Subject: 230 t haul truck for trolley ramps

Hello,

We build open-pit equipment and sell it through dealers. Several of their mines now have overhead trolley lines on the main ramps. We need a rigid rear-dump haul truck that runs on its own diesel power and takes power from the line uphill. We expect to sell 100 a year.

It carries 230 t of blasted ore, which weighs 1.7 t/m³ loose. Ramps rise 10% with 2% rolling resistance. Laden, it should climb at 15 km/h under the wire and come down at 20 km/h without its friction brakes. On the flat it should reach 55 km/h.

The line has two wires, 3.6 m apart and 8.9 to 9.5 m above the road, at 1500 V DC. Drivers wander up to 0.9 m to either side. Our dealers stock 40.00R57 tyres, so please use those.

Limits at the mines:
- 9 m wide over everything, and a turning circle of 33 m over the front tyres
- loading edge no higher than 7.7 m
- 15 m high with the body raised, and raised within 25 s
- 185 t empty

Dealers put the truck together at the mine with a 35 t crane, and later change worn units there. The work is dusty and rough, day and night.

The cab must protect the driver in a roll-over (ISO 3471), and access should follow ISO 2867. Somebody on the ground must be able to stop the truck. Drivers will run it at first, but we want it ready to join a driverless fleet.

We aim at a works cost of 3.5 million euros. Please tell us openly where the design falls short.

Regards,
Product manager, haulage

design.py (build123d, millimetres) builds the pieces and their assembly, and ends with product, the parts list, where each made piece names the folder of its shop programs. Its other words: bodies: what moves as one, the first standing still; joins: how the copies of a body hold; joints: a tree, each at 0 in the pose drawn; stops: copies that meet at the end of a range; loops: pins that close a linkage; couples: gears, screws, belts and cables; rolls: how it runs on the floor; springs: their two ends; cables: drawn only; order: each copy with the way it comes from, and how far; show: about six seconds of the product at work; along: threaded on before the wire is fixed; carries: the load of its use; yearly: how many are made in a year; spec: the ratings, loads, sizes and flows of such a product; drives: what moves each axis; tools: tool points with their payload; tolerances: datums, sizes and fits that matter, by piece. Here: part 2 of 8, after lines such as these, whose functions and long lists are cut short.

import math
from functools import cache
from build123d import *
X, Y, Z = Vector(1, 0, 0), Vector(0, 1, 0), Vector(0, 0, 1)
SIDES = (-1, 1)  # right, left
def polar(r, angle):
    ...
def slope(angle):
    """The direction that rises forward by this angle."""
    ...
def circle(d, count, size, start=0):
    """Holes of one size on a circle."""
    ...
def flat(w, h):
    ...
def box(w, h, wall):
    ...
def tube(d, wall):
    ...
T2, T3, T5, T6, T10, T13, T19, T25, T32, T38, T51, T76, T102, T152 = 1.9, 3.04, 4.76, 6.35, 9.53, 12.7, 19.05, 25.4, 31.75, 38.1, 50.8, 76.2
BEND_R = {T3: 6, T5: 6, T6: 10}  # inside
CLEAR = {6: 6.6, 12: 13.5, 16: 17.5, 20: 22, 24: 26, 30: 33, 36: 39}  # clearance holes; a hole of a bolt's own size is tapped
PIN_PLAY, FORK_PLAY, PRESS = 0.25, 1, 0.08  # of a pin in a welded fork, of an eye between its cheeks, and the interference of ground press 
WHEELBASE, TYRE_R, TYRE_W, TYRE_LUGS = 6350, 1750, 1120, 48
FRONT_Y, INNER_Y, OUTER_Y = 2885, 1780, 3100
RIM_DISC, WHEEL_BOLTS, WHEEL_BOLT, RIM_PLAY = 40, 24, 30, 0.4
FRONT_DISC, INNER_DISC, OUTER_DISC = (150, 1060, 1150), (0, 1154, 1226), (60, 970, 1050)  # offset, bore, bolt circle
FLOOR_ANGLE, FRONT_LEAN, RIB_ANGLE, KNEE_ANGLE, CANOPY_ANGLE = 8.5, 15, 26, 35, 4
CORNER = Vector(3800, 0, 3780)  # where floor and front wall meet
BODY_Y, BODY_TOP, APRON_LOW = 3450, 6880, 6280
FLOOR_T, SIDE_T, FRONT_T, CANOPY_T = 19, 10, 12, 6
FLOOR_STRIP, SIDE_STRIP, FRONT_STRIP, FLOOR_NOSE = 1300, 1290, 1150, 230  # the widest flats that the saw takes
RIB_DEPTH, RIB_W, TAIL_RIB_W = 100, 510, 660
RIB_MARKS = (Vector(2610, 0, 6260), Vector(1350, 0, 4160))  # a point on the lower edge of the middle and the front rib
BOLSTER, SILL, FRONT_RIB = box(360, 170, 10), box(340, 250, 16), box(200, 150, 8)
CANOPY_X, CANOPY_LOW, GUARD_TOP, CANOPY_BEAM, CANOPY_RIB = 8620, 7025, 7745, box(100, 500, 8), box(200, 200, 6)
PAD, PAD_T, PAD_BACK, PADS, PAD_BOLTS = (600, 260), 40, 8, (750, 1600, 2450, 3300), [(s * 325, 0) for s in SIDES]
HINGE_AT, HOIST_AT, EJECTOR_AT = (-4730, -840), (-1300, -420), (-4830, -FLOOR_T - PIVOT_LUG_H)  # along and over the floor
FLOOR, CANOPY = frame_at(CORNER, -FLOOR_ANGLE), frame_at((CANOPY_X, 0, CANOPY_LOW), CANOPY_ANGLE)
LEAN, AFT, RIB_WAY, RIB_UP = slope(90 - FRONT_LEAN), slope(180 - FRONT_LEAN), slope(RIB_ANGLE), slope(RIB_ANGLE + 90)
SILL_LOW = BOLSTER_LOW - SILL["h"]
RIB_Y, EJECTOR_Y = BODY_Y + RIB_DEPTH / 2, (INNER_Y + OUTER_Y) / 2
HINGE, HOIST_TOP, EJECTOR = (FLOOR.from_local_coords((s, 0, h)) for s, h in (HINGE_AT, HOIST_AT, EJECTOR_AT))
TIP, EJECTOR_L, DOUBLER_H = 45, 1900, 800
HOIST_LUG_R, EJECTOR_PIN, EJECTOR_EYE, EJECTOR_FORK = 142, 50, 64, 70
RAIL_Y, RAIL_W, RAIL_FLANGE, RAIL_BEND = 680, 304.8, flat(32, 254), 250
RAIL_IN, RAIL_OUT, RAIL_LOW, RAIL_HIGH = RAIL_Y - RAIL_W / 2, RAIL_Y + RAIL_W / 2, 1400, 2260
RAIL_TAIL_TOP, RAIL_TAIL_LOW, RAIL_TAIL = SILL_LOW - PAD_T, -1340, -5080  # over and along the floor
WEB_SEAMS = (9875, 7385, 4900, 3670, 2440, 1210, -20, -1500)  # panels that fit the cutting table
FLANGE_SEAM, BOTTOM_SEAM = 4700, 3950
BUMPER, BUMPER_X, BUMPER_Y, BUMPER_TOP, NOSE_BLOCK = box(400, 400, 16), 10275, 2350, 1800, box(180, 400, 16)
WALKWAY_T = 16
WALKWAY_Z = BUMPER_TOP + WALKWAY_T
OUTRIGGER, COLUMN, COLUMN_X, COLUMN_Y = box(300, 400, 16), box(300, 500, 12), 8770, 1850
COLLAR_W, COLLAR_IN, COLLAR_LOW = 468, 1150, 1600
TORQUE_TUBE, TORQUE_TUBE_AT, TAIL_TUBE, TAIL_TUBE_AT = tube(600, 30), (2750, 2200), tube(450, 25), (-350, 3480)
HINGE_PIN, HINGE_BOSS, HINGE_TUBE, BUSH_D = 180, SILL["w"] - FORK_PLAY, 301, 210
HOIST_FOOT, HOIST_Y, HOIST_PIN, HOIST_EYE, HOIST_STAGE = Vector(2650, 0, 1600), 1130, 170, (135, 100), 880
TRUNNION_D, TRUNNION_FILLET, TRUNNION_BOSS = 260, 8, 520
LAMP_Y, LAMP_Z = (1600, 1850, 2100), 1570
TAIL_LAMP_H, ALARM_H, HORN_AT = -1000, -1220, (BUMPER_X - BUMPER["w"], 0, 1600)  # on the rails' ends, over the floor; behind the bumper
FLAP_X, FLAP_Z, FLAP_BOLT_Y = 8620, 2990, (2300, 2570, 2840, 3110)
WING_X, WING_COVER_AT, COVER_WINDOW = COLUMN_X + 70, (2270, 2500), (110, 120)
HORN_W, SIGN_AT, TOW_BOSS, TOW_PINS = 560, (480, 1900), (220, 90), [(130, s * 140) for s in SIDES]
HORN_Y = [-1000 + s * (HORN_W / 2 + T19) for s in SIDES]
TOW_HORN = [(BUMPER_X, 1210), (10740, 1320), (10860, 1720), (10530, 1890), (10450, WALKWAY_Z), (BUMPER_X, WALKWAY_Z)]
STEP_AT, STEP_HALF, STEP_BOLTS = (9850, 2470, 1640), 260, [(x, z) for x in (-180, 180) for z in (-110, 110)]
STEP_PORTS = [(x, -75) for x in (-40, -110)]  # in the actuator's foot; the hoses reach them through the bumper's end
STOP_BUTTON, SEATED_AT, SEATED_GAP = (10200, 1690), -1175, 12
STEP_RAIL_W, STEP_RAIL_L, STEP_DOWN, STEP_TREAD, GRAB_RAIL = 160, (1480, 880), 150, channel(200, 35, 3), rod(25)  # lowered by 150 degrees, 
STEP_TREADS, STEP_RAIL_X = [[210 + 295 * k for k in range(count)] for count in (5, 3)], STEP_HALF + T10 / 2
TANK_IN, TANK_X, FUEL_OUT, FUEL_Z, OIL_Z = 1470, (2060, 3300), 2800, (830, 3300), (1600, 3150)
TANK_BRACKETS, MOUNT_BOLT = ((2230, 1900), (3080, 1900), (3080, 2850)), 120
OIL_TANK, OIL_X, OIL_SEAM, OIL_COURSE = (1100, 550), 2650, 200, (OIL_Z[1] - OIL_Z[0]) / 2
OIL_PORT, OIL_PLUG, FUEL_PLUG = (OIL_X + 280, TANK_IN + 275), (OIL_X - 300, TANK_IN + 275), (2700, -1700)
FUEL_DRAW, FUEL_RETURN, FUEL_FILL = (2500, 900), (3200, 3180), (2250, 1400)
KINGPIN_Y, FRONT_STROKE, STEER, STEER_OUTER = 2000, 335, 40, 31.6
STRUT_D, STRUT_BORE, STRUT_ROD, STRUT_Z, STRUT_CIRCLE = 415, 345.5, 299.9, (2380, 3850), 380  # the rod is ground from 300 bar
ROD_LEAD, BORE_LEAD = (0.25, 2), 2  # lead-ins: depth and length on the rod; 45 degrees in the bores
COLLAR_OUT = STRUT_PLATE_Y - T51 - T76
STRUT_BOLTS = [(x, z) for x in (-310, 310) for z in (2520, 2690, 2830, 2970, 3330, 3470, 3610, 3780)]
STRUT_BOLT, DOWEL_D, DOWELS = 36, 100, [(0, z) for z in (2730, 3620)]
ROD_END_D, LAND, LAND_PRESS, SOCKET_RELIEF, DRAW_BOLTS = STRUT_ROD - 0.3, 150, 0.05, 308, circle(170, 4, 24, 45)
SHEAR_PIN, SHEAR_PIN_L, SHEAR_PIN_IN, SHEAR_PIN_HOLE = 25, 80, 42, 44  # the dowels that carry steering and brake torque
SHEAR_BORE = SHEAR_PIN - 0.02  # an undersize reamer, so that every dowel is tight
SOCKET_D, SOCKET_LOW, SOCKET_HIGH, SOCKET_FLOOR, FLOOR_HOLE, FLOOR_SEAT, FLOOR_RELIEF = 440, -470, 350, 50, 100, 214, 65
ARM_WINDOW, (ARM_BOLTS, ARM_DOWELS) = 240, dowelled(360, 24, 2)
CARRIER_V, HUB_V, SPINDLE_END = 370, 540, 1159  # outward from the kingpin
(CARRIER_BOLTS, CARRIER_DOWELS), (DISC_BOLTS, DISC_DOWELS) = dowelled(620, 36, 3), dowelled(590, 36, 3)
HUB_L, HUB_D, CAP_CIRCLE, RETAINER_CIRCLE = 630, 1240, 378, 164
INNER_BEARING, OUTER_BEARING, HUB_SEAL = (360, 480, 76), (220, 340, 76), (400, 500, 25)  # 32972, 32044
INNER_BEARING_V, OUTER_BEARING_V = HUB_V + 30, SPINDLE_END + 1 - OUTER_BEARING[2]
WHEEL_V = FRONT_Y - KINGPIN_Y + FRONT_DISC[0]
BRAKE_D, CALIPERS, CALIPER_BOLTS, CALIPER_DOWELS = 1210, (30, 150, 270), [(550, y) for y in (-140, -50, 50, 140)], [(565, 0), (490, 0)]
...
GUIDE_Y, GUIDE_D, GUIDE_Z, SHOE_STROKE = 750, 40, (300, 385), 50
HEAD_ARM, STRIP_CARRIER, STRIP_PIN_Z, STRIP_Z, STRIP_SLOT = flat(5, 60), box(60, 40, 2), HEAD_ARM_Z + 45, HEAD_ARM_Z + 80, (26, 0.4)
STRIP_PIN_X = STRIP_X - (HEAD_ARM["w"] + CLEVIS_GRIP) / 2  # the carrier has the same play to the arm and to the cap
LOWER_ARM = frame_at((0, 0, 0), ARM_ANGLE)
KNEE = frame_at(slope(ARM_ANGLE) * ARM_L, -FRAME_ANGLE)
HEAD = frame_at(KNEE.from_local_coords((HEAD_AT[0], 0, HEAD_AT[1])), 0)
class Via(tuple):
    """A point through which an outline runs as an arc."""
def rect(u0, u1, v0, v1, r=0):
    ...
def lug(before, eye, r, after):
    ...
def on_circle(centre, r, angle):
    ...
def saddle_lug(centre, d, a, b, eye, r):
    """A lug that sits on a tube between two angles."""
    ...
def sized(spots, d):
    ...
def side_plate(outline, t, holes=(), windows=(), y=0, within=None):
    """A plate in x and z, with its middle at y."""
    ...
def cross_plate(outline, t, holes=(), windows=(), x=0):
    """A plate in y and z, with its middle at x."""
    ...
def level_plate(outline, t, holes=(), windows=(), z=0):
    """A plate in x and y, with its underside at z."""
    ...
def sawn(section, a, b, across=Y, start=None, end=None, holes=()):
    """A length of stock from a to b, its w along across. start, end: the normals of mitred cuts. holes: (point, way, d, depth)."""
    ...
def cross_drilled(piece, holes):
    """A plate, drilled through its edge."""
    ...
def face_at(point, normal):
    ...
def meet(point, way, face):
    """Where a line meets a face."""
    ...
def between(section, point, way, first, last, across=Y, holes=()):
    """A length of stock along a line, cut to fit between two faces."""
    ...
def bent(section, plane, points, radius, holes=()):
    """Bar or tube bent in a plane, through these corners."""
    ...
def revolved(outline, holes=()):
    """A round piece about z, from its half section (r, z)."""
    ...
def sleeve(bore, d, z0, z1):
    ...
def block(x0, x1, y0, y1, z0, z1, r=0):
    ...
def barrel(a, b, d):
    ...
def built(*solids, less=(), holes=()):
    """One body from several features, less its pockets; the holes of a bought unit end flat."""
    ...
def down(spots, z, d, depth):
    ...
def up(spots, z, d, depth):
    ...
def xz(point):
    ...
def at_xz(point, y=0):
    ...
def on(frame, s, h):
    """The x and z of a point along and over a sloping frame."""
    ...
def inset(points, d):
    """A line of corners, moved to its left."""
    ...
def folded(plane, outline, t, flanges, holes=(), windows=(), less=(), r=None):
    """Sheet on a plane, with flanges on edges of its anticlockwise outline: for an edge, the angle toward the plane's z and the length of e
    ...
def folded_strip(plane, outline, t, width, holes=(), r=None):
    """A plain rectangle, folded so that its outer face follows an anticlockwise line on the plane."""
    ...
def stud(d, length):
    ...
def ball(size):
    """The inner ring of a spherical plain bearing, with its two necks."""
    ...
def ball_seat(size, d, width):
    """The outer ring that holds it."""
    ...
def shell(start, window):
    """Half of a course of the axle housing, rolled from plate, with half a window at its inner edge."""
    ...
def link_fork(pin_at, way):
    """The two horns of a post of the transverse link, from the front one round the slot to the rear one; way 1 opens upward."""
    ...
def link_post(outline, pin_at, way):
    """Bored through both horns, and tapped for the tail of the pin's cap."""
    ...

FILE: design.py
def cab_corner(height, holes=(), windows=(), less=()):
    """Half of the rear wall, folded round the post to the door; turned over, it is the other half."""
    return folded(Plane.YZ.offset(CAB_X[0] - T3), rect(-CAB_SKIN, 0, -height / 2, height / 2), T3, {3: [(90, QUARTER_X - CAB_X[0] + T3)]}, holes, windows, less, CAB_POST["r"])


def cabinet_side(k, holes=(), windows=()):
    return side_plate(rect(*CABINET_X, DECK_Z, CABINET_TOP), T5, holes, windows, y=CABINET_Y[k] + SIDES[k] * T5 / 2)


def power_module(w, h, depth, *features):
    """A unit on a base that two bolts hold to the cabinet's wall."""
    return built(block(-w / 2, w / 2, -h / 2 - 40, h / 2 + 40, 0, 15), block(-w / 2, w / 2, -h / 2, h / 2, 15, depth, 10), *features, holes=down([(0, -h / 2 - 20), (0, h / 2 + 20)], 15, CLEAR[12], 15))


def cooled_module(*terminals):
    """A unit whose finned heat sink is a tunnel, open at top and bottom. The tunnels stand on one another, so that all the air passes the fins."""
    (w, h, depth), (count, slot, pitch) = TUNNEL, TUNNEL_SLOTS
    ways = [block(x - slot / 2, x + slot / 2, -h / 2, h / 2, 20, depth - 10) for x in (pitch * (k - (count - 1) / 2) for k in range(count))]
    mouths = [block(10 - w / 2, w / 2 - 10, y, y + 40, 20, depth - 10) for y in (-h / 2, h / 2 - 40)]
    return built(block(-w / 2, w / 2, -h / 2, h / 2, 0, depth), block(-205, 205, -180, 180, 0, 15), block(-150, 150, -200, 200, depth, 380, 10), *terminals, less=ways + mouths, holes=down(TUNNEL_BOLTS, 15, CLEAR[12], 15))


def cabinet_wall(y0, y1):
    holes = sized(MODULE_BOLTS, 12) + [(CARD_AT[0] + u, CARD_AT[1] + v, 4) for u, v in CARD_HOLES]
    return cross_plate(rect(y0, y1, DECK_Z, CABINET_TOP), T13, [hole for hole in holes if y0 < hole[0] < y1], x=CABINET_X[0] + T13 / 2)


def web(k):
    """A panel of a rail's side."""
    corners = RAIL_BOTTOM + RAIL_TOP[::-1]
    turns = [(Vector(*b) - Vector(*a)).cross(Vector(*c) - Vector(*b)).Z for a, b, c in zip(corners[-1:] + corners, corners, corners[1:] + corners[:1])]
    outline = [p if p in (RAIL_TOP[0], RAIL_BOTTOM[0], RAIL_TOP[-1]) else (*p, RAIL_BEND - math.copysign(RAIL_FLANGE["w"] / 2, turn)) for p, turn in zip(corners, turns)]
    return side_plate(outline, T25, [(*xz(p), d) for p, d in ((HINGE, HINGE_TUBE), (HOIST_FOOT, TRUNNION_D)) if WEB_SEAMS[k + 1] < p.X < WEB_SEAMS[k]], within=rect(WEB_SEAMS[k + 1], WEB_SEAMS[k], 0, BODY_TOP))


def side_strip(k):
    """A strip of the body's side, parallel to the front wall."""
    return between(flat(SIDE_T, SIDE_STRIP), CORNER + AFT * SIDE_STRIP * (k + 0.5), LEAN, FLOOR, BODY_RIM if k < 4 else TAIL_EDGE)


def deck_strip(k):
    y0, y1 = -DECK_Y + k * DECK_STRIP, -DECK_Y + (k + 1) * DECK_STRIP
    holes = sized(GRID_BOLTS + CABINET_BOLTS + UNIT_BOLTS + DOOR_STOPS, CLEAR[16]) + sized(CAB_BOLTS, CLEAR[24]) + sized(DECK_WAYS, WAY_D) + sized(AIR_WAYS, AIR_D)
    return sawn(flat(DECK_STRIP, DECK_T), *[(x, (y0 + y1) / 2, DECK_Z - DECK_T / 2) for x in DECK_X], holes=[((x, y, DECK_Z), -Z, d, DECK_T) for x, y, d in holes if y0 < y < y1])


# Lines and faces that follow from the sizes
RAIL_TOP = [(WEB_SEAMS[0], BUMPER_TOP), (8820, BUMPER_TOP), (8250, RAIL_HIGH), (4300, RAIL_HIGH), on(FLOOR, -300, RAIL_TAIL_TOP), on(FLOOR, HINGE_AT[0], RAIL_TAIL_TOP), on(FLOOR, -4980, -590), on(FLOOR, RAIL_TAIL, HINGE_AT[1]), on(FLOOR, RAIL_TAIL, RAIL_TAIL_LOW)]
RAIL_BOTTOM = [(WEB_SEAMS[0], RAIL_LOW), (2350, RAIL_LOW), on(FLOOR, -3050, RAIL_TAIL_LOW)]
TOP_LINE, BOTTOM_LINE = inset(RAIL_TOP, RAIL_FLANGE["w"] / 2), inset(RAIL_BOTTOM + [on(FLOOR, RAIL_TAIL + RAIL_FLANGE["w"], RAIL_TAIL_LOW)], -RAIL_FLANGE["w"] / 2)
HUMP_SEAM = on(FLOOR, -1500, RAIL_TAIL_TOP - RAIL_FLANGE["w"] / 2)
RAIL_UNDERSIDE = FLOOR.offset(RAIL_TAIL_LOW)
BODY_RIM = Plane.XY.offset(BODY_TOP)
SHOULDER = meet(CORNER + AFT * 4 * SIDE_STRIP, LEAN, BODY_RIM)  # where the side starts to fall toward the tail
TAIL_EDGE, TAIL_END = face_at(SHOULDER, RIB_UP), face_at(CORNER + AFT * 6 * SIDE_STRIP, AFT)
TAIL_TOP, TAIL_RIB_FOOT = meet(SHOULDER, RIB_WAY, TAIL_END), meet(SHOULDER - RIB_UP * TAIL_RIB_W, RIB_WAY, FLOOR)
DOUBLER = [meet(TAIL_RIB_FOOT, RIB_WAY, FLOOR.offset(DOUBLER_H)), meet(RIB_MARKS[0] + RIB_UP * RIB_W, RIB_WAY, FLOOR.offset(DOUBLER_H))]
POST_BACK, POST_FRONT = face_at(CORNER + AFT * 50, AFT), face_at(CORNER - AFT * 210, AFT)
KNEE_BACK, GUARD = face_at((4260, 0, 6900), slope(KNEE_ANGLE + 90)), Plane.YZ.offset(CANOPY_X)
CANOPY_DECK = CANOPY.offset(CANOPY_RIB["h"])
AXLE = (0, TYRE_R)
HOIST_L, REAR_STRUT_L = (HOIST_TOP - HOIST_FOOT).length, REAR_STRUT_Z[1] - REAR_STRUT_Z[0]
LAND_R, INNER_SEAT_R, OUTER_SEAT_R = HUB_SEAL[0] / 2, INNER_BEARING[0] / 2 - 0.01, OUTER_BEARING[0] / 2 - 0.01
KNUCKLE = [(0, 0), (210, 0), (230, CARRIER_V - 90), (345, CARRIER_V - 65), (345, CARRIER_V), (270, CARRIER_V), (270, CARRIER_V + 40), (LAND_R + 10, HUB_V - 20)]
SPINDLE = [(LAND_R, HUB_V - 20), (LAND_R, INNER_BEARING_V), (INNER_SEAT_R, INNER_BEARING_V), (INNER_SEAT_R, INNER_BEARING_V + 80), (160, INNER_BEARING_V + 120), (125, OUTER_BEARING_V - 40),
           (OUTER_SEAT_R + 5, OUTER_BEARING_V - 10), (OUTER_SEAT_R, OUTER_BEARING_V - 10), (OUTER_SEAT_R, SPINDLE_END - 3), (OUTER_SEAT_R - 0.3, SPINDLE_END), (0, SPINDLE_END)]
SOCKET = [(0, SOCKET_LOW), (SOCKET_D / 2, SOCKET_LOW), (SOCKET_D / 2, SOCKET_HIGH - 20), (165, SOCKET_HIGH), (0, SOCKET_HIGH)]
LOWER_LAND, UPPER_LAND = ROD_END_D - LAND_PRESS, STRUT_ROD - LAND_PRESS
ROD_SEAT = SOCKET_LOW + SOCKET_FLOOR
LOWER_LAND_AT = ROD_SEAT + FLOOR_RELIEF
SOCKET_BORE = [(0, SOCKET_LOW), (FLOOR_HOLE / 2, SOCKET_LOW), (FLOOR_HOLE / 2, ROD_SEAT), (FLOOR_SEAT / 2, ROD_SEAT), (FLOOR_SEAT / 2 + 3, ROD_SEAT - 3), (SOCKET_RELIEF / 2, ROD_SEAT - 3), (SOCKET_RELIEF / 2, LOWER_LAND_AT - 20),
               (LOWER_LAND / 2, LOWER_LAND_AT), (LOWER_LAND / 2, LOWER_LAND_AT + LAND), (SOCKET_RELIEF / 2, LOWER_LAND_AT + LAND + 20), (SOCKET_RELIEF / 2, SOCKET_HIGH - LAND - 20),
               (UPPER_LAND / 2, SOCKET_HIGH - LAND), (UPPER_LAND / 2, SOCKET_HIGH - BORE_LEAD), (UPPER_LAND / 2 + BORE_LEAD, SOCKET_HIGH), (0, SOCKET_HIGH)]
ROD_STEP = SOCKET_HIGH - LAND - ROD_SEAT  # from the rod's end
ROD_END = [(ROD_END_D / 2 - ROD_LEAD[0], 0), (ROD_END_D / 2, ROD_LEAD[1]), (ROD_END_D / 2, ROD_STEP - 5), (STRUT_ROD / 2, ROD_STEP)]
CRADLE = rect(-320, 320, -250, 250, 15)
TUBE_MOUTHS = [[(STRUT_BORE / 2 + BORE_LEAD, z), (STRUT_BORE / 2, z + way * BORE_LEAD)] for z, way in ((0, 1), (STRUT_Z[1] - STRUT_Z[0], -1))]
KNUCKLE_CORE = [(0, 0), (135, 0), (160, CARRIER_V - 90), (195, CARRIER_V - 20), (185, CARRIER_V + 40), (130, HUB_V - 20), (100, INNER_BEARING_V + 120), (65, OUTER_BEARING_V - 40), (50, OUTER_BEARING_V), (50, SPINDLE_END), (0, SPINDLE_END)]
KNUCKLE_HOLES = down(CARRIER_BOLTS, CARRIER_V, 24, 45) + down(CARRIER_DOWELS, CARRIER_V, SHEAR_BORE, SHEAR_PIN_HOLE) + down(circle(RETAINER_CIRCLE, 6, 0), SPINDLE_END, 24, 48)
KNUCKLE_HOLES += [((x, SOCKET_LOW, z), Y, d, depth) for spots, d, depth in ((ARM_BOLTS, 24, 45), (ARM_DOWELS, SHEAR_BORE, SHEAR_PIN_HOLE), (DRAW_BOLTS, CLEAR[24], SOCKET_FLOOR)) for x, z, _ in spots]
HUB_FACE, CUP_Z = WHEEL_V - HUB_V, (INNER_BEARING_V + INNER_BEARING[2] - HUB_V, OUTER_BEARING_V - HUB_V)
CUP_R = (INNER_BEARING[1] / 2 - 0.02, OUTER_BEARING[1] / 2 - 0.02)  # N7
HUB_PILOT_R, DISC_PILOT_R = (FRONT_DISC[1] - RIM_PLAY) / 2, DISC_PILOT[0] / 2 - 0.05
HUB = [(DISC_PILOT_R, 0), (330, 0), (345, HUB_FACE - 130), (420, HUB_FACE - 70), (HUB_D / 2 - 2, HUB_FACE - 60), (HUB_D / 2, HUB_FACE), (HUB_PILOT_R, HUB_FACE), (HUB_PILOT_R, HUB_FACE + 30), (480, HUB_FACE + 30), (440, HUB_FACE + 5),
       (330, HUB_FACE + 5), (275, HUB_FACE + 30), (235, HUB_L), (CUP_R[1], HUB_L), (CUP_R[1], CUP_Z[1]), (155, CUP_Z[1]), (155, CUP_Z[1] - 30), (215, HUB_FACE - 5), (275, HUB_FACE - 70), (275, HUB_FACE - 130), (260, CUP_Z[0] + 50), (230, CUP_Z[0] + 20), (230, CUP_Z[0]),
       (CUP_R[0], CUP_Z[0]), (CUP_R[0], HUB_SEAL[2]), (HUB_SEAL[1] / 2, HUB_SEAL[2]), (HUB_SEAL[1] / 2, -DISC_PILOT[1]), (DISC_PILOT_R, -DISC_PILOT[1])]
CLAMP_HOLES = circle(880, 8, 9, 22.5)
CALIPER_EARS, CALIPER_PINS, SLOTTED_PINS = ([on_circle(polar(x, a), y, a + 90) for a in CALIPERS for x, y in spots] for spots in (CALIPER_BOLTS, CALIPER_DOWELS[:1], CALIPER_DOWELS[1:]))
HUB_HOLES = down(CLAMP_HOLES, HUB_FACE + 10, 9, 82) + down(circle(FRONT_DISC[2], WHEEL_BOLTS, 0), HUB_FACE, WHEEL_BOLT, 70) + up(DISC_BOLTS, 0, 24, 40) + up(DISC_DOWELS, 0, SHEAR_BORE, SHEAR_PIN_HOLE) + down(circle(CAP_CIRCLE, 8, 0), HUB_L, 12, 30)
TIE_ENDS = [Vector(WHEELBASE + ARM_TIP[0], s * (KINGPIN_Y - ARM_TIP[1]), LINK_Z) for s in SIDES]
RAM_ENDS = [(Vector(RAM_ANCHOR[0], s * RAM_ANCHOR[1], LINK_Z), Vector(WHEELBASE + ARM_RAM[0], s * (KINGPIN_Y - ARM_RAM[1]), LINK_Z)) for s in SIDES]
RAM_L = (RAM_ENDS[0][1] - RAM_ENDS[0][0]).length
LINK_AXLE, LINK_FRAME = (Vector(LINK_X, y, z) for y, z in LINK_ENDS)
LINK_GRIP = LINK_GAP + 2 * T76
STRUT_BALL = (STRUT_PIN, 136, 200, LINK_GRIP - 2 * T51 - FORK_PLAY)
FORK_X = (LINK_X - LINK_GRIP / 2, LINK_X + LINK_GRIP / 2)  # the outer faces of both posts of the transverse link
TIP_PIN, RAM_PIN = ((x, -y) for x, y in (ARM_TIP, ARM_RAM))
JAW_WAY = (Vector(*RAM_PIN) - Vector(*TIP_PIN)).normalized()
JAW_OUT, JAW_EDGE, JAW_WALL_L = Z.cross(JAW_WAY), JAW_REACH + JAW_WALL["w"] + 10, 400
STRUT_FORK = (STRUT_BALL[3] + FORK_PLAY + T51) / 2
LANDING_WAY = Vector(*polar(1, LANDING_ANGLE))
LAMP_HOLES = [((WORK_LAMP_AT[0], s * WORK_LAMP_AT[1], WORK_LAMP_AT[2]), -X, 16, 20) for s in SIDES]
ROD_ENDS, LEVEL_ENDS = (at_xz(ROD_FOOT), at_xz(on(KNEE, *TAIL_AT))), (at_xz(on(LOWER_ARM, ARM_L + LEVEL_AT[0], LEVEL_AT[1])), at_xz(on(HEAD, *HEAD_LEVER)))
PANTO_RAM_L = math.dist(RAM_FOOT, CRANK_AT)

STAIR_WAY = Vector(0, STAIR_TOP[0] - STAIR_FOOT[0], STAIR_TOP[1] - STAIR_FOOT[1]).normalized()
CAB_MIDDLE = (sum(CAB_X) / 2, sum(CAB_Y) / 2)
CAB_SKIN, CAB_FLOOR, BELT_Z, CAB_ROOF = (CAB_Y[1] - CAB_Y[0]) / 2 + T3, DECK_Z + CAB_SOLE["h"], DECK_Z + CAB_BELT, DECK_Z + CAB_H
CLIMATE_Z, WINDOW_Z, ROOF_W = (CAB_FLOOR + BELT_Z) / 2, (BELT_Z + CAB_ROOF) / 2, (CAB_Y[1] - CAB_Y[0]) / 2 + ROOF_EAVE
SCREEN_FACE = Plane((CAB_NOSE, CAB_MIDDLE[1], BELT_Z + (CAB_POST["r"] + T3) * slope(CAB_RAKE).Z), x_dir=Y, z_dir=slope(CAB_RAKE))
HORN_TOP = Plane(at_xz(TOW_HORN[3], sum(HORN_Y) / 2), x_dir=at_xz(TOW_HORN[2]) - at_xz(TOW_HORN[3]), z_dir=Y.cross(at_xz(TOW_HORN[2]) - at_xz(TOW_HORN[3])))
STAIR_RAIL_PLANE = Plane(Vector(0, *STAIR_FOOT) + X.cross(STAIR_WAY) * STRINGER["h"] / 2, x_dir=STAIR_WAY, z_dir=X)
CARRIER_END, HORN_WAY = Vector(0, HEAD_W / 2 - STRIP_HORN[0], STRIP_Z - STRIP_CARRIER["w"] / 2), Vector(0, STRIP_HORN[0], -STRIP_HORN[1])
# Each door: the foot of its hinged edge on its outer face, the way along it, and the way out
DOORS = [(Vector(DOOR_X, y + s * DOOR_OUT, CAB_FLOOR - 20), X, Y * s) for s, y in zip(SIDES, CAB_Y)] + [(Vector(CABINET_X[1] + DOOR_OUT, y, DECK_Z + CABINET_RAIL["w"] - DOOR_LAP), -Y, X) for y in DOOR_Y]
DOOR_PIVOTS = [foot - along * DOOR_AXIS[0] + out * DOOR_AXIS[1] for foot, along, out in DOORS]
DOOR_STOPS = [on_circle(on_circle((p.X, p.Y), DOOR_STOP_AT, s * swing), 30 - DOOR_AXIS[1], s * (swing + 90)) for s, p, swing in zip(SIDES, DOOR_PIVOTS, DOOR_SWINGS)]


# Places
def both(y, x=0):
    return [Pos(x, s * y, 0) for s in SIDES]


def turned_round(x=0):
    """A piece of the left side, and the same turned about z for the right."""
    return [Pos(x, 0, 0) * Rot(0, 0, a) for a in (180, 0)]


def toward(point, way, x_dir=None):
    return Plane(point, x_dir=x_dir, z_dir=way).location


def each(frames, places):
    return [frame * place for frame in frames for place in places]


def heads(spots, z, way=1):
    """Bolts at these spots of a face, their heads toward +z or -z."""
    return [Pos(*spot[:2], z) * Rot(90 - 90 * way, 0, 0) for spot in spots]


def outward(x, y, z):
    """On each side, axes with z pointing out of the truck and y up."""
    return [toward((x, s * y, z), Y * s, X * -s) for s in SIDES]


def on_door(door, u, z):
    """Axes on a door's outer face, so far from its hinged edge and over its foot; x points along the door, z out."""
    foot, along, out = door
    return toward(foot + along * u + Z * z, out, along)


def either_way(z):
    """A panel of the cab's right side about its own height, and the same turned over for the left."""
    return [Pos(0, CAB_MIDDLE[1], z) * Rot(a, 0, 0) for a in (0, 180)]


def lying(a, b):
    """A link's plane, with x from a to b."""
    return Plane(a, x_dir=b - a, z_dir=-Y).location


KINGPINS, MOTORS = outward(WHEELBASE, KINGPIN_Y, TYRE_R), outward(0, AXLE_HALF, TYRE_R)
STRUTS = [Pos(WHEELBASE, s * KINGPIN_Y, 0) * Rot(0, 0, 90 - 90 * s) for s in SIDES]
HUBS = each(KINGPINS, [Pos(0, 0, HUB_V)])
CALIPER_PLACES = each(KINGPINS, [Rot(0, 0, a) for a in CALIPERS])
DOWEL_PLACES = each(KINGPINS, heads(CARRIER_DOWELS, CARRIER_V - SHEAR_PIN_IN)) + each(HUBS, heads(DISC_DOWELS, SHEAR_PIN_IN, -1))
DOWEL_PLACES += each(CALIPER_PLACES, heads(CALIPER_DOWELS, CARRIER_V + T38 + SHEAR_PIN_IN, -1)) + each(STRUTS, heads(ARM_DOWELS, ARM_TOP + SHEAR_PIN_IN, -1))
FRONT_WHEELS, INNER_WHEELS, OUTER_WHEELS = outward(WHEELBASE, FRONT_Y, TYRE_R), outward(0, INNER_Y, TYRE_R), outward(0, OUTER_Y, TYRE_R)
WHEELS = FRONT_WHEELS + INNER_WHEELS + OUTER_WHEELS
PLANETS, FIRST_PLANETS = (each(MOTORS, [Rot(0, 0, a) * Pos(r, 0, 0) for a in THIRDS]) for r in (PLANET_R, FIRST_R))
JAWS = [Pos(WHEELBASE, s * KINGPIN_Y, JAW_Z) * Rot(90 - 90 * s, 0, 0) for s in SIDES] + [toward((*RAM_ANCHOR, JAW_Z), Z, -Y) * toward(TIP_PIN, Z, JAW_WAY).inverse()]
JAW_WALLS = [Pos(0, 0, LINK_Z - JAW_Z) * jaw * toward(TIP_PIN, Z, JAW_WAY) for jaw in JAWS]
FEET = [Pos(WHEELBASE, y, 0) for y in GIRDER_FEET]
HANGERS = both(DECK_STRIP, SILENCER_X)
EXHAUSTS = [Pos(0, s * EXHAUST[0], EXHAUST[1]) for s in SIDES]
WEBS = [Pos(0, s * y, 0) for s in SIDES for y in (RAIL_IN + T25 / 2, RAIL_OUT - T25 / 2)]
ON_FLOOR = FLOOR.location
RAIL_ENDS = [ON_FLOOR * toward((RAIL_TAIL, s * RAIL_Y, 0), -X, Y) for s in SIDES]
BODY_PADS = each([ON_FLOOR], heads([(-s, w * RAIL_Y) for w in SIDES for s in PADS], SILL_LOW, -1))
HOIST_PLATES = [HOIST_AT[0] + s * (HOIST_LUG_R + T38 / 2) for s in SIDES]
HOISTS = [toward(HOIST_FOOT + Y * s * HOIST_Y, HOIST_TOP - HOIST_FOOT, Y.cross(HOIST_TOP - HOIST_FOOT)) for s in SIDES]
REAR_STRUTS = [Pos(REAR_STRUT_X, s * RAIL_Y, REAR_STRUT_Z[0]) for s in SIDES]
STEER_RAMS = [toward(a, b - a, Z.cross(b - a)) for a, b in RAM_ENDS]
PANTOS = [Pos(PANTO_AT[0], s * PANTO_AT[1], PANTO_AT[2]) for s in SIDES]
ARMS, KNEES, PANTO_HEADS = (each(PANTOS, [frame.location]) for frame in (LOWER_ARM, KNEE, HEAD))
GUIDES = each(PANTO_HEADS, both(GUIDE_Y))
CLEVIS = both((CLEVIS_GRIP - T13) / 2)
PANTO_RAMS = each(PANTOS, [toward(at_xz(RAM_FOOT, RAM_Y), at_xz(CRANK_AT) - at_xz(RAM_FOOT), Y.cross(at_xz(CRANK_AT) - at_xz(RAM_FOOT)))])
STEPS = [Pos(STEP_AT[0], s * STEP_AT[1], STEP_AT[2]) * Rot(0, 0, 90 - 90 * s) for s in SIDES]
STEP_POLE = STEPS[1] * Pos(STEP_RAIL_X, 0, STEP_RAIL_L[1] + 22) * Rot(0, -90, 0) * Pos(0, 0, -HANDRAIL_H / 2)
STEP_SIDES = [Pos(s * STEP_RAIL_X, 0, 0) for s in SIDES]
CAB_ENDS = [Pos(x - s * CAB_POST["h"] / 2, CAB_MIDDLE[1], CAB_POST["w"] / 2) * Rot(0, 0, 90) for s, x in zip(SIDES, CAB_X)]
CAB_HEADERS = each([Pos(0, 0, CAB_ROOF - CAB_POST["w"])], CAB_ENDS + [Pos(CAB_MIDDLE[0], y, CAB_POST["w"] / 2) for y in POST_YS]) + each([Pos(0, 0, DECK_Z)], CAB_ENDS)
BEARER_YS, ROOF_YS = [y - s * BEARER_IN for s, y in zip(SIDES, POST_YS)], [CAB_MIDDLE[1] + s * ROOF_W / 2 for s in SIDES]
JAMB = DOOR_POST["w"] / 2 - DOOR_LAP  # from a door's edge to the middle of its post
DOOR_POSTS = [Pos(x, y - s * DOOR_POST["h"] / 2, CAB_FLOOR) for s, y in zip(SIDES, CAB_Y) for x in (DOOR_X - JAMB, DOOR_X + DOOR_W + JAMB)]
DOOR_POSTS += [Pos(CABINET_X[1] - DOOR_POST["h"] / 2, y, DECK_Z + CABINET_RAIL["w"]) * Rot(0, 0, 90) for y in (SOLE_Y[0], DOOR_Y[0] + JAMB, DOOR_Y[1] + JAMB, SOLE_Y[1])]
DOOR_SKINS, DOOR_FRAMES = ([toward(foot - out * depth, along.cross(Z), along) for foot, along, out in DOORS] for depth in (T3 / 2, T3 + DOOR_RIM["h"] / 2))
LATCHES = [on_door(door, DOOR_W - LATCH_IN, LATCH_Z) for door in DOORS]
DOOR_HINGE_PLACES = [toward(pivot + Z * z, out.cross(along), along) for pivot, (foot, along, out) in zip(DOOR_PIVOTS, DOORS) for z in DOOR_HINGE_Z]
SIDE_WINDOWS = [on_door(door, DOOR_W / 2, WINDOW_Z - door[0].Z) for door in DOORS[:2]] + [toward((QUARTER_WINDOW_X, CAB_MIDDLE[1] + s * CAB_SKIN, WINDOW_Z), Y * s, X) for s in SIDES]
REAR_WINDOWS = [toward((CAB_X[0] - T3, CAB_MIDDLE[1] + s * REAR_WINDOW_Y, WINDOW_Z), -X, Y) for s in SIDES]
LONG_RAILS = [Pos(x, y, DECK_Z) * Rot(0, 0, a) for x, y, a in ((7420, -3490, 0), (4620, 3490, 0), (6070, 3490, 0), (7520, 3490, 0))]
SHORT_RAILS = [Pos(x, y, DECK_Z) * Rot(0, 0, 90) for x, y in ((8950, -3420), (8950, 2720), (4600, 2720))]
REAR_RAILS = [Pos(4600, 2720 - k * (LONG_RAIL + RAIL_GAP), DECK_Z) * Rot(0, 0, 90) for k in (1, 2, 3)]
NARROW_RAILS = [Pos(GRAB_RAIL_X, s * y, DECK_Z) for s in SIDES for y in GRAB_RAIL_Y] + [Pos(HOOD_X[1] - 30, 10, DECK_Z) * Rot(0, 0, 90)]
NARROW_RAILS += [Pos(4640, GRID_Y[1] + 120, DECK_Z), Pos(10190, -2030, WALKWAY_Z) * Rot(0, 0, 90)]  # from the rear rails to the grid box; on the walkway
RUNGS = [Pos(LADDER_X, (s * sum(LADDER_Y) - NARROW_RAIL) / 2, WALKWAY_Z + RUNG_PITCH * k - HANDRAIL_H / 2) * Rot(0, 0, 90) for s in SIDES for k in range(1, 9)]
PORTAL_FEET = [Pos(PORTAL_X, s * LOWER_POST_Y, WALKWAY_Z) for s in SIDES] + [Pos(STAY_FOOT[0], s * STAY_FOOT[1], DECK_Z + T19) * Rot(0, 0, 90) for s in SIDES]
LANDING_RAILS = [Pos(STAIR_X[1], STAIR_TOP[0] + LANDING_EDGE, DECK_Z) * Rot(0, 0, 90), Pos(*LANDING_CORNER, DECK_Z) * Rot(0, 0, LANDING_ANGLE)]
ON_WALL = toward((WALL_X, 0, 0), X, Y)  # the inside of the cabinet's rear wall, in y and z
ON_CARD = ON_WALL * Pos(*CARD_AT)
AS_OIL_FLOOR = Pos(2 * OIL_X, 2 * OIL_PORT[1], OIL_Z[0] - T19 - OIL_Z[1]) * Rot(0, 0, 180)
FUEL_PLUGS = heads([FUEL_PLUG], FUEL_Z[0] - T10, -1) + heads([FUEL_PLUG], FUEL_Z[1] + T10)
OIL_PLUGS = each([AS_OIL_FLOOR], heads([OIL_PLUG], OIL_Z[1], -1)) + heads([OIL_PLUG], OIL_Z[1] + T19)
FUEL_PORTS = [toward(at_xz(FUEL_DRAW, -FUEL_OUT), -Y), toward(at_xz(FUEL_RETURN, -TANK_IN), Y)]
ON_SHROUD = toward((SHROUD_X, 0, FAN_Z), -X, -Y)
ON_PUMP = toward((BLOWER_X, 0, CRANK_Z), -X, -Y)
CLEANERS = both(CLEANER_Y)
MIRRORS = [Pos(x, s * (DECK_Y + MIRROR_OUT), DECK_LOW - 40 + T25) for s, x in zip(SIDES, MIRROR_X)]
WORK_LAMPS = [toward((WORK_LAMP_AT[0], s * (CLEANER_Y + WORK_LAMP_AT[1]), WORK_LAMP_AT[2]), X) for s in SIDES] + [Pos(ARRESTER_AT) * toward(PORTAL_LAMP_AT, -Y)]
HOOD_RAIL, GRID_RAIL = Pos(HOOD_X[1] - 30, -1480, DECK_Z) * Rot(0, 0, 90), Pos(*GRID_RAIL_AT, DECK_Z + GRID_H + T5)
GRID_END_RAIL = GRID_RAIL * Pos(LONG_RAIL, 60, 0) * Rot(0, 0, 90)
GRID_SOLES = [Pos(x, GRID_SOLE_SHIFT, z) * Rot(0, 0, 90) for xs, z in ((GRID_SOLE_X, 0), ((GRID_RAIL_AT[0], GRID_RAIL_AT[0] + LONG_RAIL, *GRID_SOLE_X), GRID_H - SOLE["h"])) for x in xs]
HANDRAILS = {LONG_RAIL: LONG_RAILS + [HOOD_RAIL, GRID_RAIL] + REAR_RAILS, SHORT_RAIL: SHORT_RAILS + LANDING_RAILS + [GRID_END_RAIL], NARROW_RAIL: NARROW_RAILS}
HANDRAIL_POSTS = [place * post for length, places in HANDRAILS.items() for place in places for post in (Pos(), Pos(length, 0, 0) * Rot(0, 0, 180))]
GRAB_FOOT_Y, GRAB_RAILS = BUMPER_Y - 25, [Pos(STEP_AT[0] + s * (STEP_HALF + 40), 0, 0) for s in SIDES]
POST_FEET = HANDRAIL_POSTS + each(GRAB_RAILS, [Pos(0, GRAB_FOOT_Y, WALKWAY_Z) * Rot(0, 0, -90)])
STAIR_POSTS = [Pos(x, 0, 0) * STAIR_RAIL_PLANE.location * Pos(u, 22, -HANDRAIL_H / 2) * Rot(0, 0, 90) for x in STAIR_X for u in STAIR_RAIL_POSTS]
COVERS = [toward(at_xz(GRID_COVER_AT, y), Y * s, X) for s, y in zip(SIDES, GRID_Y)] + [toward((WING_X + T13 / 2, s * WING_COVER_AT[0], WING_COVER_AT[1]), X, Y) for s in SIDES]
ON_AXLE = Plane(at_xz(AXLE), x_dir=X, z_dir=-Y).location
NOSE_RETAINERS = outward(NOSE.X, T102 / 2, NOSE.Z)
SHELL_FLIP = ON_AXLE * Rot(0, 0, (INLET_ANGLE + 180) / 2) * Rot(180, 0, 0) * Rot(0, 0, -(INLET_ANGLE + 180) / 2) * ON_AXLE.inverse()
INLET, HATCH = (Plane(at_xz(AXLE), x_dir=Y, z_dir=slope(angle)) for angle in (INLET_ANGLE, 180))
ON_CLIMATE, ON_WIPER = toward((CAB_X[0] - T3, CAB_MIDDLE[1], CLIMATE_Z), -X, Z), SCREEN_FACE.location * Pos(*WIPER_AT, T19)
OIL_SHELLS = [Pos(OIL_X, TANK_IN + OIL_TANK[1] / 2, OIL_Z[0] + OIL_COURSE * (k + 0.5)) * Rot(0, 180 * k, 0) * Rot(0, 0, a) for k in (0, 1) for a in (0, 180)]
STRIPS = each(PANTO_HEADS, [Pos(s * STRIP_X, 0, 0) for s in SIDES])
COUPLING_RODS, LEVELLING_RODS = each(PANTOS, each(both(ROD_Y), [lying(*ROD_ENDS)])), each(PANTOS, [lying(*LEVEL_ENDS)])
ROD_EYES = [place for rods, (a, b) in ((COUPLING_RODS, ROD_ENDS), (LEVELLING_RODS, LEVEL_ENDS)) for place in each(rods, [Pos(), Pos((b - a).length, 0, 0) * Rot(0, 0, 180)])]
ROTOR_BEARINGS, WHEEL_BEARINGS = [Pos(0, 0, ROTOR_BEARING_Z[0]) * Rot(180, 0, 0), Pos(0, 0, ROTOR_BEARING_Z[1])], [Pos(0, 0, WHEEL_BEARING_Z[0]), Pos(0, 0, WHEEL_BEARING_Z[1] + WHEEL_BEARING[2]) * Rot(180, 0, 0)]


def pinned(points, way, grip, tail=None):
    """The heads of pins through forks with these middles; x points along the tail of the cap."""
    return [toward(p - w * grip / 2, w, tail) for p, w in zip(points, way)]


def capped(pins, grip):
    return each(pins, [Pos(0, 0, grip)])


HINGE_GRIP, HOIST_GRIP, NOSE_GRIP, EJECTOR_GRIP = SILL["w"] + 2 * T76, HOIST_BALL[3] + FORK_PLAY + 2 * T51, NOSE_BALL[3] + FORK_PLAY + 2 * T51, EJECTOR_FORK + 2 * T19
KNEE_GRIP = KNEE_SLEEVE + 2 + 2 * T19
HINGE_PINS = pinned([HINGE + Y * s * RAIL_Y for s in SIDES], (Y, -Y), HINGE_GRIP, FLOOR.z_dir)
HOIST_PINS = pinned([HOIST_TOP + Y * s * HOIST_Y for s in SIDES], (Y, -Y), HOIST_GRIP, FLOOR.z_dir)
NOSE_PINS = pinned([NOSE], [Y], NOSE_GRIP, Z)
STRUT_EYES = [Vector(REAR_STRUT_X, s * RAIL_Y, z) for s in SIDES for z in REAR_STRUT_Z]
ARM_TAILS = [Vector(JAW_OUT.X, s * JAW_OUT.Y) for s in SIDES]
LINK_PINS = [toward(p + X * LINK_GRIP / 2, -X, tail) for p, tail in ((LINK_AXLE, -Z), (LINK_FRAME, Z))]
LINK_PINS += [toward((p.X, p.Y, ARM_TOP), -Z, tail) for p, tail in zip((*TIE_ENDS, *RAM_ENDS[0], *RAM_ENDS[1]), (*ARM_TAILS, X, ARM_TAILS[0], X, ARM_TAILS[1]))]
STRUT_PINS = [toward(p - w * LINK_GRIP / 2, w, tail) for p, w, tail in zip(STRUT_EYES, (-Y, -Y, Y, Y), (X, Z, X, Z))]
EJECTOR_PINS = pinned([EJECTOR + Y * s * EJECTOR_Y for s in SIDES], (Y, -Y), EJECTOR_GRIP)
EJECTOR_FORKS = each([ON_FLOOR], heads([(EJECTOR_AT[0], s * EJECTOR_Y) for s in SIDES], EJECTOR_AT[1], -1))
EJECTOR_CAPS = capped(EJECTOR_PINS, EJECTOR_GRIP)
TRUNNIONS = [toward(HOIST_FOOT + Y * s * RAIL_OUT, Y * s, -Z) for s in SIDES]
TRUNNION_SHOULDER, TRUNNION_L = HOIST_Y - HOIST_BALL[3] / 2 - RAIL_OUT, HOIST_Y + HOIST_BALL[3] / 2 - 0.5 - RAIL_OUT
LINK_CAPS, PIN_CAPS = capped(LINK_PINS, LINK_GRIP), capped(NOSE_PINS, NOSE_GRIP) + capped(HOIST_PINS, HOIST_GRIP) + capped(HINGE_PINS, HINGE_GRIP)
STRUT_PIN_CAPS, TRUNNION_CAPS = capped(STRUT_PINS, LINK_GRIP), capped(TRUNNIONS, TRUNNION_SHOULDER + HOIST_BALL[3])
KNEE_PINS = each(PANTOS, pinned([KNEE.origin, HEAD.origin], (Y, Y), KNEE_GRIP)) + each(PANTOS, pinned([Vector()], [Y], KNEE_GRIP))
PANTO_CAPS = capped([KNEE_PINS[k] for k in (4, 0, 1, 5, 2, 3)], KNEE_GRIP)
CLEVIS_PINS = [place for end in ROD_ENDS for place in pinned([end + Y * s * ROD_Y for s in SIDES], (-Y, Y), CLEVIS_GRIP)]
CLEVIS_PINS += pinned([*LEVEL_ENDS, at_xz(RAM_FOOT, RAM_Y), at_xz(CRANK_AT, RAM_Y)], [Y] * 4, CLEVIS_GRIP)
CLEVIS_PINS += [HEAD.location * toward((w * STRIP_PIN_X, s * GUIDE_Y, STRIP_PIN_Z), X * w) for s in SIDES for w in SIDES]
CLEVIS_CAPS = capped(each(PANTOS, CLEVIS_PINS), CLEVIS_GRIP)


# Frame
def make_rail_flange_low():
    return sawn(RAIL_FLANGE, at_xz(BOTTOM_LINE[0]), (BOTTOM_SEAM, 0, BOTTOM_LINE[0][1]), Z)


def make_rail_flange_belly():
    return bent(RAIL_FLANGE, Plane.XZ, [(BOTTOM_SEAM, BOTTOM_LINE[0][1]), *BOTTOM_LINE[1:]], RAIL_BEND)


def make_rail_web_horn():
    return web(0)


def make_rail_web_front():
    return web(1)


def make_rail_web_middle():
    return web(2)


def make_rail_web_belly():
    return web(3)


def make_rail_web_rise():
    return web(4)


def make_rail_web_arch():
    return web(5)


def make_rail_web_tail():
    return web(6)


def make_rail_flange_front():
    return bent(RAIL_FLANGE, Plane.XZ, [*TOP_LINE[:3], (FLANGE_SEAM, TOP_LINE[2][1])], RAIL_BEND)


def make_rail_flange_hump():
    return bent(RAIL_FLANGE, Plane.XZ, [(FLANGE_SEAM, TOP_LINE[2][1]), *TOP_LINE[3:5], HUMP_SEAM], RAIL_BEND, [(at_xz(on(FLOOR, SEATED_AT, RAIL_TAIL_TOP)), -FLOOR.z_dir, 16, RAIL_FLANGE["w"])])


def make_rail_flange_tail():
    return bent(RAIL_FLANGE, Plane.XZ, [HUMP_SEAM, *TOP_LINE[5:]], RAIL_BEND, [(at_xz(on(FLOOR, RAIL_TAIL, h)), FLOOR.x_dir, 16, RAIL_FLANGE["w"]) for h in (TAIL_LAMP_H, ALARM_H)])


def make_hinge_boss():
    return sawn(tube(HINGE_TUBE, (HINGE_TUBE - BUSH_D + PRESS) / 2), HINGE - Y * HINGE_BOSS / 2, HINGE + Y * HINGE_BOSS / 2, X)


def make_torque_tube():
    return sawn(TORQUE_TUBE, at_xz(TORQUE_TUBE_AT, -RAIL_IN), at_xz(TORQUE_TUBE_AT, RAIL_IN), X)


def make_tail_tube():
    return sawn(TAIL_TUBE, at_xz(TAIL_TUBE_AT, -RAIL_IN), at_xz(TAIL_TUBE_AT, RAIL_IN), X)


def make_front_tie():
    # one in line with the outriggers, and one that closes the collar below
    return sawn(OUTRIGGER, *[(0, s * RAIL_IN, OUTRIGGER["h"] / 2) for s in SIDES], X)


def make_steering_anchor():
    return level_plate([(RAM_ANCHOR[0] - 100, -295, 100), (WHEELBASE + 340, -380), (WHEELBASE + 340, 380), (RAM_ANCHOR[0] - 100, 295, 100)], T102, [(RAM_ANCHOR[0], s * RAM_ANCHOR[1], LINK_BALL[0]) for s in SIDES], z=ARM_TOP - T102)


def make_nose_lug():
    return side_plate(saddle_lug(TORQUE_TUBE_AT, TORQUE_TUBE["d"], 205, 325, xz(NOSE), 190), T51, [(*xz(NOSE), NOSE_BALL[0]), (*xz(NOSE + Z * MAIN_KEEPER[2][0]), 24)])


def make_nose_gusset():
    # two on each side of the pin lead the axle's side thrust from the lug into the rail
    return cross_plate(rect(NOSE_GRIP / 2, RAIL_IN, *NOSE_GUSSET_Z), T25)


def make_strut_top_lug():
    return side_plate(lug(on(FLOOR, -4880, RAIL_TAIL_LOW), (REAR_STRUT_X, REAR_STRUT_Z[1]), STRUT_EYE_R, on(FLOOR, -4300, RAIL_TAIL_LOW)), T51, [(REAR_STRUT_X, REAR_STRUT_Z[1], STRUT_BALL[0]), (REAR_STRUT_X, REAR_STRUT_Z[1] + KEEPER_BOLTS[2][0], 16)])


def make_link_top_post():
    return link_post([*link_fork(LINK_FRAME, -1), xz(meet((FORK_X[0], 0, 0), Z, RAIL_UNDERSIDE)), on(FLOOR, -3650, RAIL_TAIL_LOW), (FORK_X[1], LINK_FRAME.Z + 100)], LINK_FRAME, -1)


def make_hoist_trunnion():
    # passes through both webs of the rail
    r, shoulder = (HOIST_PIN - PIN_PLAY) / 2, TRUNNION_SHOULDER
    return revolved([(0, -RAIL_W), (TRUNNION_D / 2, -RAIL_W), (TRUNNION_D / 2, shoulder), (r, shoulder, TRUNNION_FILLET), (r, TRUNNION_L - 2), (r - 1, TRUNNION_L), (0, TRUNNION_L)], down(MAIN_KEEPER[:2], TRUNNION_L, 24, 60))

def make_trunnion_boss():
    return level_plate(TRUNNION_BOSS, T76, [(0, 0, TRUNNION_D)])


def make_collar_cheek():
    outline = [(RAIL_OUT, COLLAR_LOW), (1100, COLLAR_LOW), (COLLAR_OUT, 2450), (COLLAR_OUT, SEAT_Z - T51), (COLLAR_IN, SEAT_Z - T51), (COLLAR_IN, 2900, 300), (RAIL_OUT, RAIL_HIGH)]
    return cross_plate(outline, T32, [(ACCUMULATOR_Y + dy, z, 16) for dy in (-170, 170) for z in ACCUMULATOR_Z])


def make_collar_inner_wall():
    return bent(flat(20, COLLAR_W), Plane.YZ, [(COLLAR_IN + 30, SEAT_Z - T51), (COLLAR_IN + 30, 2890), (RAIL_OUT + 30, RAIL_HIGH - 10)], 270)


def make_collar_outer_wall():
    return bent(flat(20, COLLAR_W), Plane.YZ, [(RAIL_OUT, COLLAR_LOW + 30), (1085, COLLAR_LOW + 30), (COLLAR_OUT - 25, 2460)], 100)


def make_strut_pad():
    return side_plate(rect(-360, 360, 2450, SEAT_Z - T51), T76, sized(STRUT_BOLTS, STRUT_BOLT) + sized(DOWELS, DOWEL_D), y=COLLAR_OUT + T76 / 2)


def make_strut_dowel():
    # tight in the pad; its free end takes the shear of the strut's plate
    tight, free, length = DOWEL_D / 2 + 0.025, DOWEL_D / 2 - 0.06, T76 + T51 - 2
    return revolved([(0, 0), (tight - 2, 0), (tight, 2), (tight, T76 - 2), (free, T76 - 1), (free, length - 5), (free - 2, length), (0, length)])


def make_collar_cap():
    return level_plate(rect(-280, 280, COLLAR_IN - 40, COLLAR_OUT + T76, 20), T51, z=SEAT_Z - T51)


def make_deck_girder():
    # closes the horse collar over the engine, and carries the deck and the rear of the cab
    return sawn(GIRDER, *[(WHEELBASE, y, GIRDER_TOP - GIRDER["h"] / 2) for y in GIRDER_Y], X, Y + Z, Y - Z)


def make_girder_lug():
    w, h = GIRDER_LUG["w"], GIRDER_LUG["h"]
    return sawn(GIRDER_LUG, *[((GIRDER["w"] + w) / 2, s * 180, GIRDER_TOP - h / 2) for s in SIDES], X, holes=down(GIRDER_BOLTS[2:], GIRDER_TOP, CLEAR[24], h))


def make_engine_pad():
    # also on the backs of the tanks
    return level_plate(rect(-120, 120, -200, 200, 15), T38, [(0, s * MOUNT_BOLT, 24) for s in SIDES])


def make_tank_bracket():
    return sawn(box(160, 160, 10), (0, 0, 0), (0, 0, TANK_IN - 2 * T38 - RAIL_OUT), X)


def make_tank_bracket_plate():
    return level_plate(rect(-100, 100, -165, 165, 15), T38, [(0, s * MOUNT_BOLT, CLEAR[24]) for s in SIDES])


def make_bumper():
    return sawn(BUMPER, (BUMPER_X - 200, -BUMPER_Y, BUMPER_TOP - 200), (BUMPER_X - 200, BUMPER_Y, BUMPER_TOP - 200), X, holes=[((BUMPER_X, s * y, LAMP_Z), -X, 16, 20) for s in SIDES for y in LAMP_Y] + [((BUMPER_X - 400, s * 1000, 1600), X, 50, 20) for s in SIDES] + [(HORN_AT, X, 16, 20)])


def make_outrigger():
    return sawn(OUTRIGGER, (0, RAIL_OUT, RAIL_LOW + 200), (0, BUMPER_Y, RAIL_LOW + 200), X)


def make_bumper_tie():
    return sawn(box(200, 200, 8), (COLUMN_X + 150, 0, BUMPER_TOP - 100), (WEB_SEAMS[0], 0, BUMPER_TOP - 100))


def make_bumper_end():
    return side_plate(rect(STEP_AT[0] - 330, BUMPER_X, RAIL_LOW, BUMPER_TOP, 30), T19, [(STEP_AT[0] + x, STEP_AT[2] + z, d) for spots, d in ((STEP_BOLTS, 16), (STEP_PORTS, 40)) for x, z in spots] + [(*STOP_BUTTON, 16)])


def make_walkway():
    spots = HOOD_BOLTS + RADIATOR_BOLTS + [(PORTAL_X + x, s * LOWER_POST_Y + y) for s in SIDES for x, y in PORTAL_BOLTS] + [(BATTERY_X[0] - 35, y) for y in BATTERY_BOLT_Y]
    return sawn(flat(1300, WALKWAY_T), *[(COLUMN_X + 800, s * BUMPER_Y, WALKWAY_Z - WALKWAY_T / 2) for s in SIDES], X, holes=down(spots, WALKWAY_Z, 16, WALKWAY_T))


def make_bumper_nose():
    front = BUMPER_X + NOSE_BLOCK["w"]
    holes = [((front, SIGN_AT[0] + dy, 1720), -X, 12, 20) for dy in (-90, 90)] + [((front, 330, 1470), -X, 16, 20)]
    return sawn(NOSE_BLOCK, *[(BUMPER_X + NOSE_BLOCK["w"] / 2, y, WALKWAY_Z - 200) for y in (HORN_Y[1], 1300)], X, holes=holes)


def make_tow_horn():
    # its corners follow the bends of the shell
    return side_plate([TOW_HORN[0], *[(*p, BEND_R[T6] + T6) for p in TOW_HORN[1:4]], (*TOW_HORN[4], BEND_R[T6]), TOW_HORN[5]], T19)


def make_tow_horn_shell():
    holes = [(HORN_TOP.from_local_coords(spot), HORN_TOP.z_dir, TOW_BOSS[1], T6) for spot in TOW_PINS]
    return folded_strip(Plane.XZ.offset(-sum(HORN_Y) / 2), TOW_HORN, T6, HORN_W, holes)


def make_tow_boss():
    return level_plate(TOW_BOSS[0], T25, [(0, 0, TOW_BOSS[1])])


def make_tow_hook():
    return side_plate([(8640, RAIL_LOW), (8640, 1260, 40), (8520, 1260, 15), (8520, 1160, 30), (8800, 1160, 110), (8800, RAIL_LOW)], T51)


def make_column():
    return sawn(COLUMN, (COLUMN_X, 0, BUMPER_TOP), (COLUMN_X, 0, SEAT_Z - T32), X)


def make_column_cap():
    return level_plate(rect(-245, 245, -250, 250, 20), T32, sized(COLUMN_BOLTS, CLEAR[24]), z=SEAT_Z - T32)


def make_column_wing():
    (y, z), (u, v) = WING_COVER_AT, COVER_WINDOW
    return cross_plate([(COLUMN_Y + 250, BUMPER_TOP), (BUMPER_Y - 60, BUMPER_TOP), (2600, 2850), (COLUMN_Y + 250, 2850)], T13, [(y + a, z + b, 6) for a, b in GRID_COVER_BOLTS], [rect(y - u, y + u, z - v, z + v, 20)])


def make_flap_arm():
    return cross_plate(rect(COLUMN_Y + 250, 3200, FLAP_Z - 50, FLAP_Z + 50), T25, [(y, FLAP_Z, 16) for y in FLAP_BOLT_Y])


def make_hinge_bush():
    return sleeve(HINGE_PIN, BUSH_D, 0, 150)


def make_seated_switch():
    return built(stud(16, 20), barrel((0, 0, 0), (0, 0, PAD_T - SEATED_GAP), 30))


# Rear axle
def make_axle_shell_long():
    return ON_AXLE * shell(SHELL_SEAM, INLET_ANGLE)


def make_axle_shell_short():
    return ON_AXLE * shell(SHELL_SEAM + 180, 180)


def axle_flange(pilot, t):
    return level_plate(AXLE_D - 2 * T25, t, [(0, 0, pilot), *circle(MOTOR_CIRCLE, MOTOR_BOLTS, MOTOR_BOLT), *FLANGE_CLAMPS], z=-t)


def make_axle_flange():
    # its pilot is milled, and its face ground once the housing is welded
    return axle_flange(MOTOR_PILOT + 1, T76 - FLANGE_FACED)


def make_axle_diaphragm():
    # stands behind a cheek of the nose; it is slotted from the hatch to its middle and notched for the inlet
    r, half, floor = AXLE_D / 2 - T25, COAMING["h"] / 2, COAMING_R[0] - 40
    turn = math.degrees(math.asin(half / r))
    notch = [on_circle(polar(floor, INLET_ANGLE), half, INLET_ANGLE + s * 90) for s in SIDES]
    outline = [polar(r, 180 + turn), Via(polar(r, -90)), polar(r, INLET_ANGLE - turn), (*notch[0], 30), (*notch[1], 30), polar(r, INLET_ANGLE + turn), Via(polar(r, 110)), polar(r, 180 - turn), (0, half), Via((half, 0)), (0, -half)]
    return side_plate(outline, T38)


def make_axle_ring():
    # stands behind a lug of a strut
    return side_plate(AXLE_D - 2 * T25, T25, [(0, 0, 850)])


def make_nose_cheek():
    top, low = on_circle(AXLE, AXLE_D / 2, 20), on_circle(AXLE, AXLE_D / 2, -60)
    return side_plate([low, (NOSE.X - NOSE_EYE_R, NOSE.Z - 210), (NOSE.X - NOSE_EYE_R, NOSE.Z + 210), top, Via(on_circle(AXLE, AXLE_D / 2, -20))], T38)


def make_nose_eye():
    blank = side_plate(lug((NOSE.X - 900, NOSE.Z - 200), xz(NOSE), NOSE_EYE_R, (NOSE.X - 900, NOSE.Z + 200)), T102, [(*xz(NOSE), NOSE_RING[0] - PRESS)])
    return cross_drilled(blank, [(NOSE + (x, s * T102 / 2, z), Y * -s, d, 32) for s in SIDES for x, z, d in NOSE_BOLTS])


def make_nose_retainer():
    # one on each side of the eye holds the bearing's ring against the axle's side thrust
    return level_plate(NOSE_RETAINER[1], T19, [(0, 0, NOSE_RETAINER[0]), *sized(NOSE_BOLTS, CLEAR[16])])


def make_nose_chord():
    return sawn(flat(T102, 30), (-1100, 0, 0), (0, 0, 0))


def make_nose_wing():
    return level_plate([(AXLE_D / 2, T102 / 2 + T38), (2100, T102 / 2 + T38), (2100, 160), (AXLE_D / 2, 950)], T38, z=-T38 / 2)


def make_strut_foot_lug():
    # a fifth, under the hatch, takes the sling of the raised body
    return side_plate(saddle_lug(AXLE, AXLE_D, 182, 235, (REAR_STRUT_X, REAR_STRUT_Z[0]), STRUT_EYE_R), T51, [(REAR_STRUT_X, REAR_STRUT_Z[0], STRUT_BALL[0]), (REAR_STRUT_X + KEEPER_BOLTS[2][0], REAR_STRUT_Z[0], 16)])


def make_link_foot_post():
    foot = math.degrees(math.acos(FORK_X[0] / (AXLE_D / 2)))
    saddle = [on_circle(AXLE, AXLE_D / 2, foot), Via(on_circle(AXLE, AXLE_D / 2, 105)), on_circle(AXLE, AXLE_D / 2, 80), on_circle(AXLE, AXLE_D / 2 + 25, 80)]
    return link_post([*link_fork(LINK_AXLE, 1), *saddle, (FORK_X[1], LINK_AXLE.Z - 80)], LINK_AXLE, 1)


def make_link_post_gusset():
    # leads the post's side load to the rings of the housing
    face = LINK_AXLE.Y - T152 / 2
    return cross_plate([(face, 0), (face, 130), (face - 330, 50), (face - 330, 0)], T38)


def make_coaming():
    return sawn(COAMING, *[(0, 0, r) for r in COAMING_R], X, holes=down(HATCH_BOLTS, COAMING_R[1], 12, 30))


def make_hatch_cover():
    return level_plate(rect(-330, 330, -202, 202, 60), T6, sized(HATCH_BOLTS, CLEAR[12]), z=COAMING_R[1])


def make_inlet_cover():
    # takes the air hose, and the cables in two slots that are packed tight
    return level_plate(rect(-330, 330, -202, 202, 60), T6, [*sized(HATCH_BOLTS, CLEAR[12]), (0, 0, HOSE_D)], [rect(*sorted((s * 145, s * 280)), -65, 25, 15) for s in SIDES], COAMING_R[1])


def make_nose_bearing_ring():
    # drawn in one with its seals
    return ball_seat(NOSE_BALL, *NOSE_RING)


def make_nose_bearing_ball():
    return ball(NOSE_BALL)
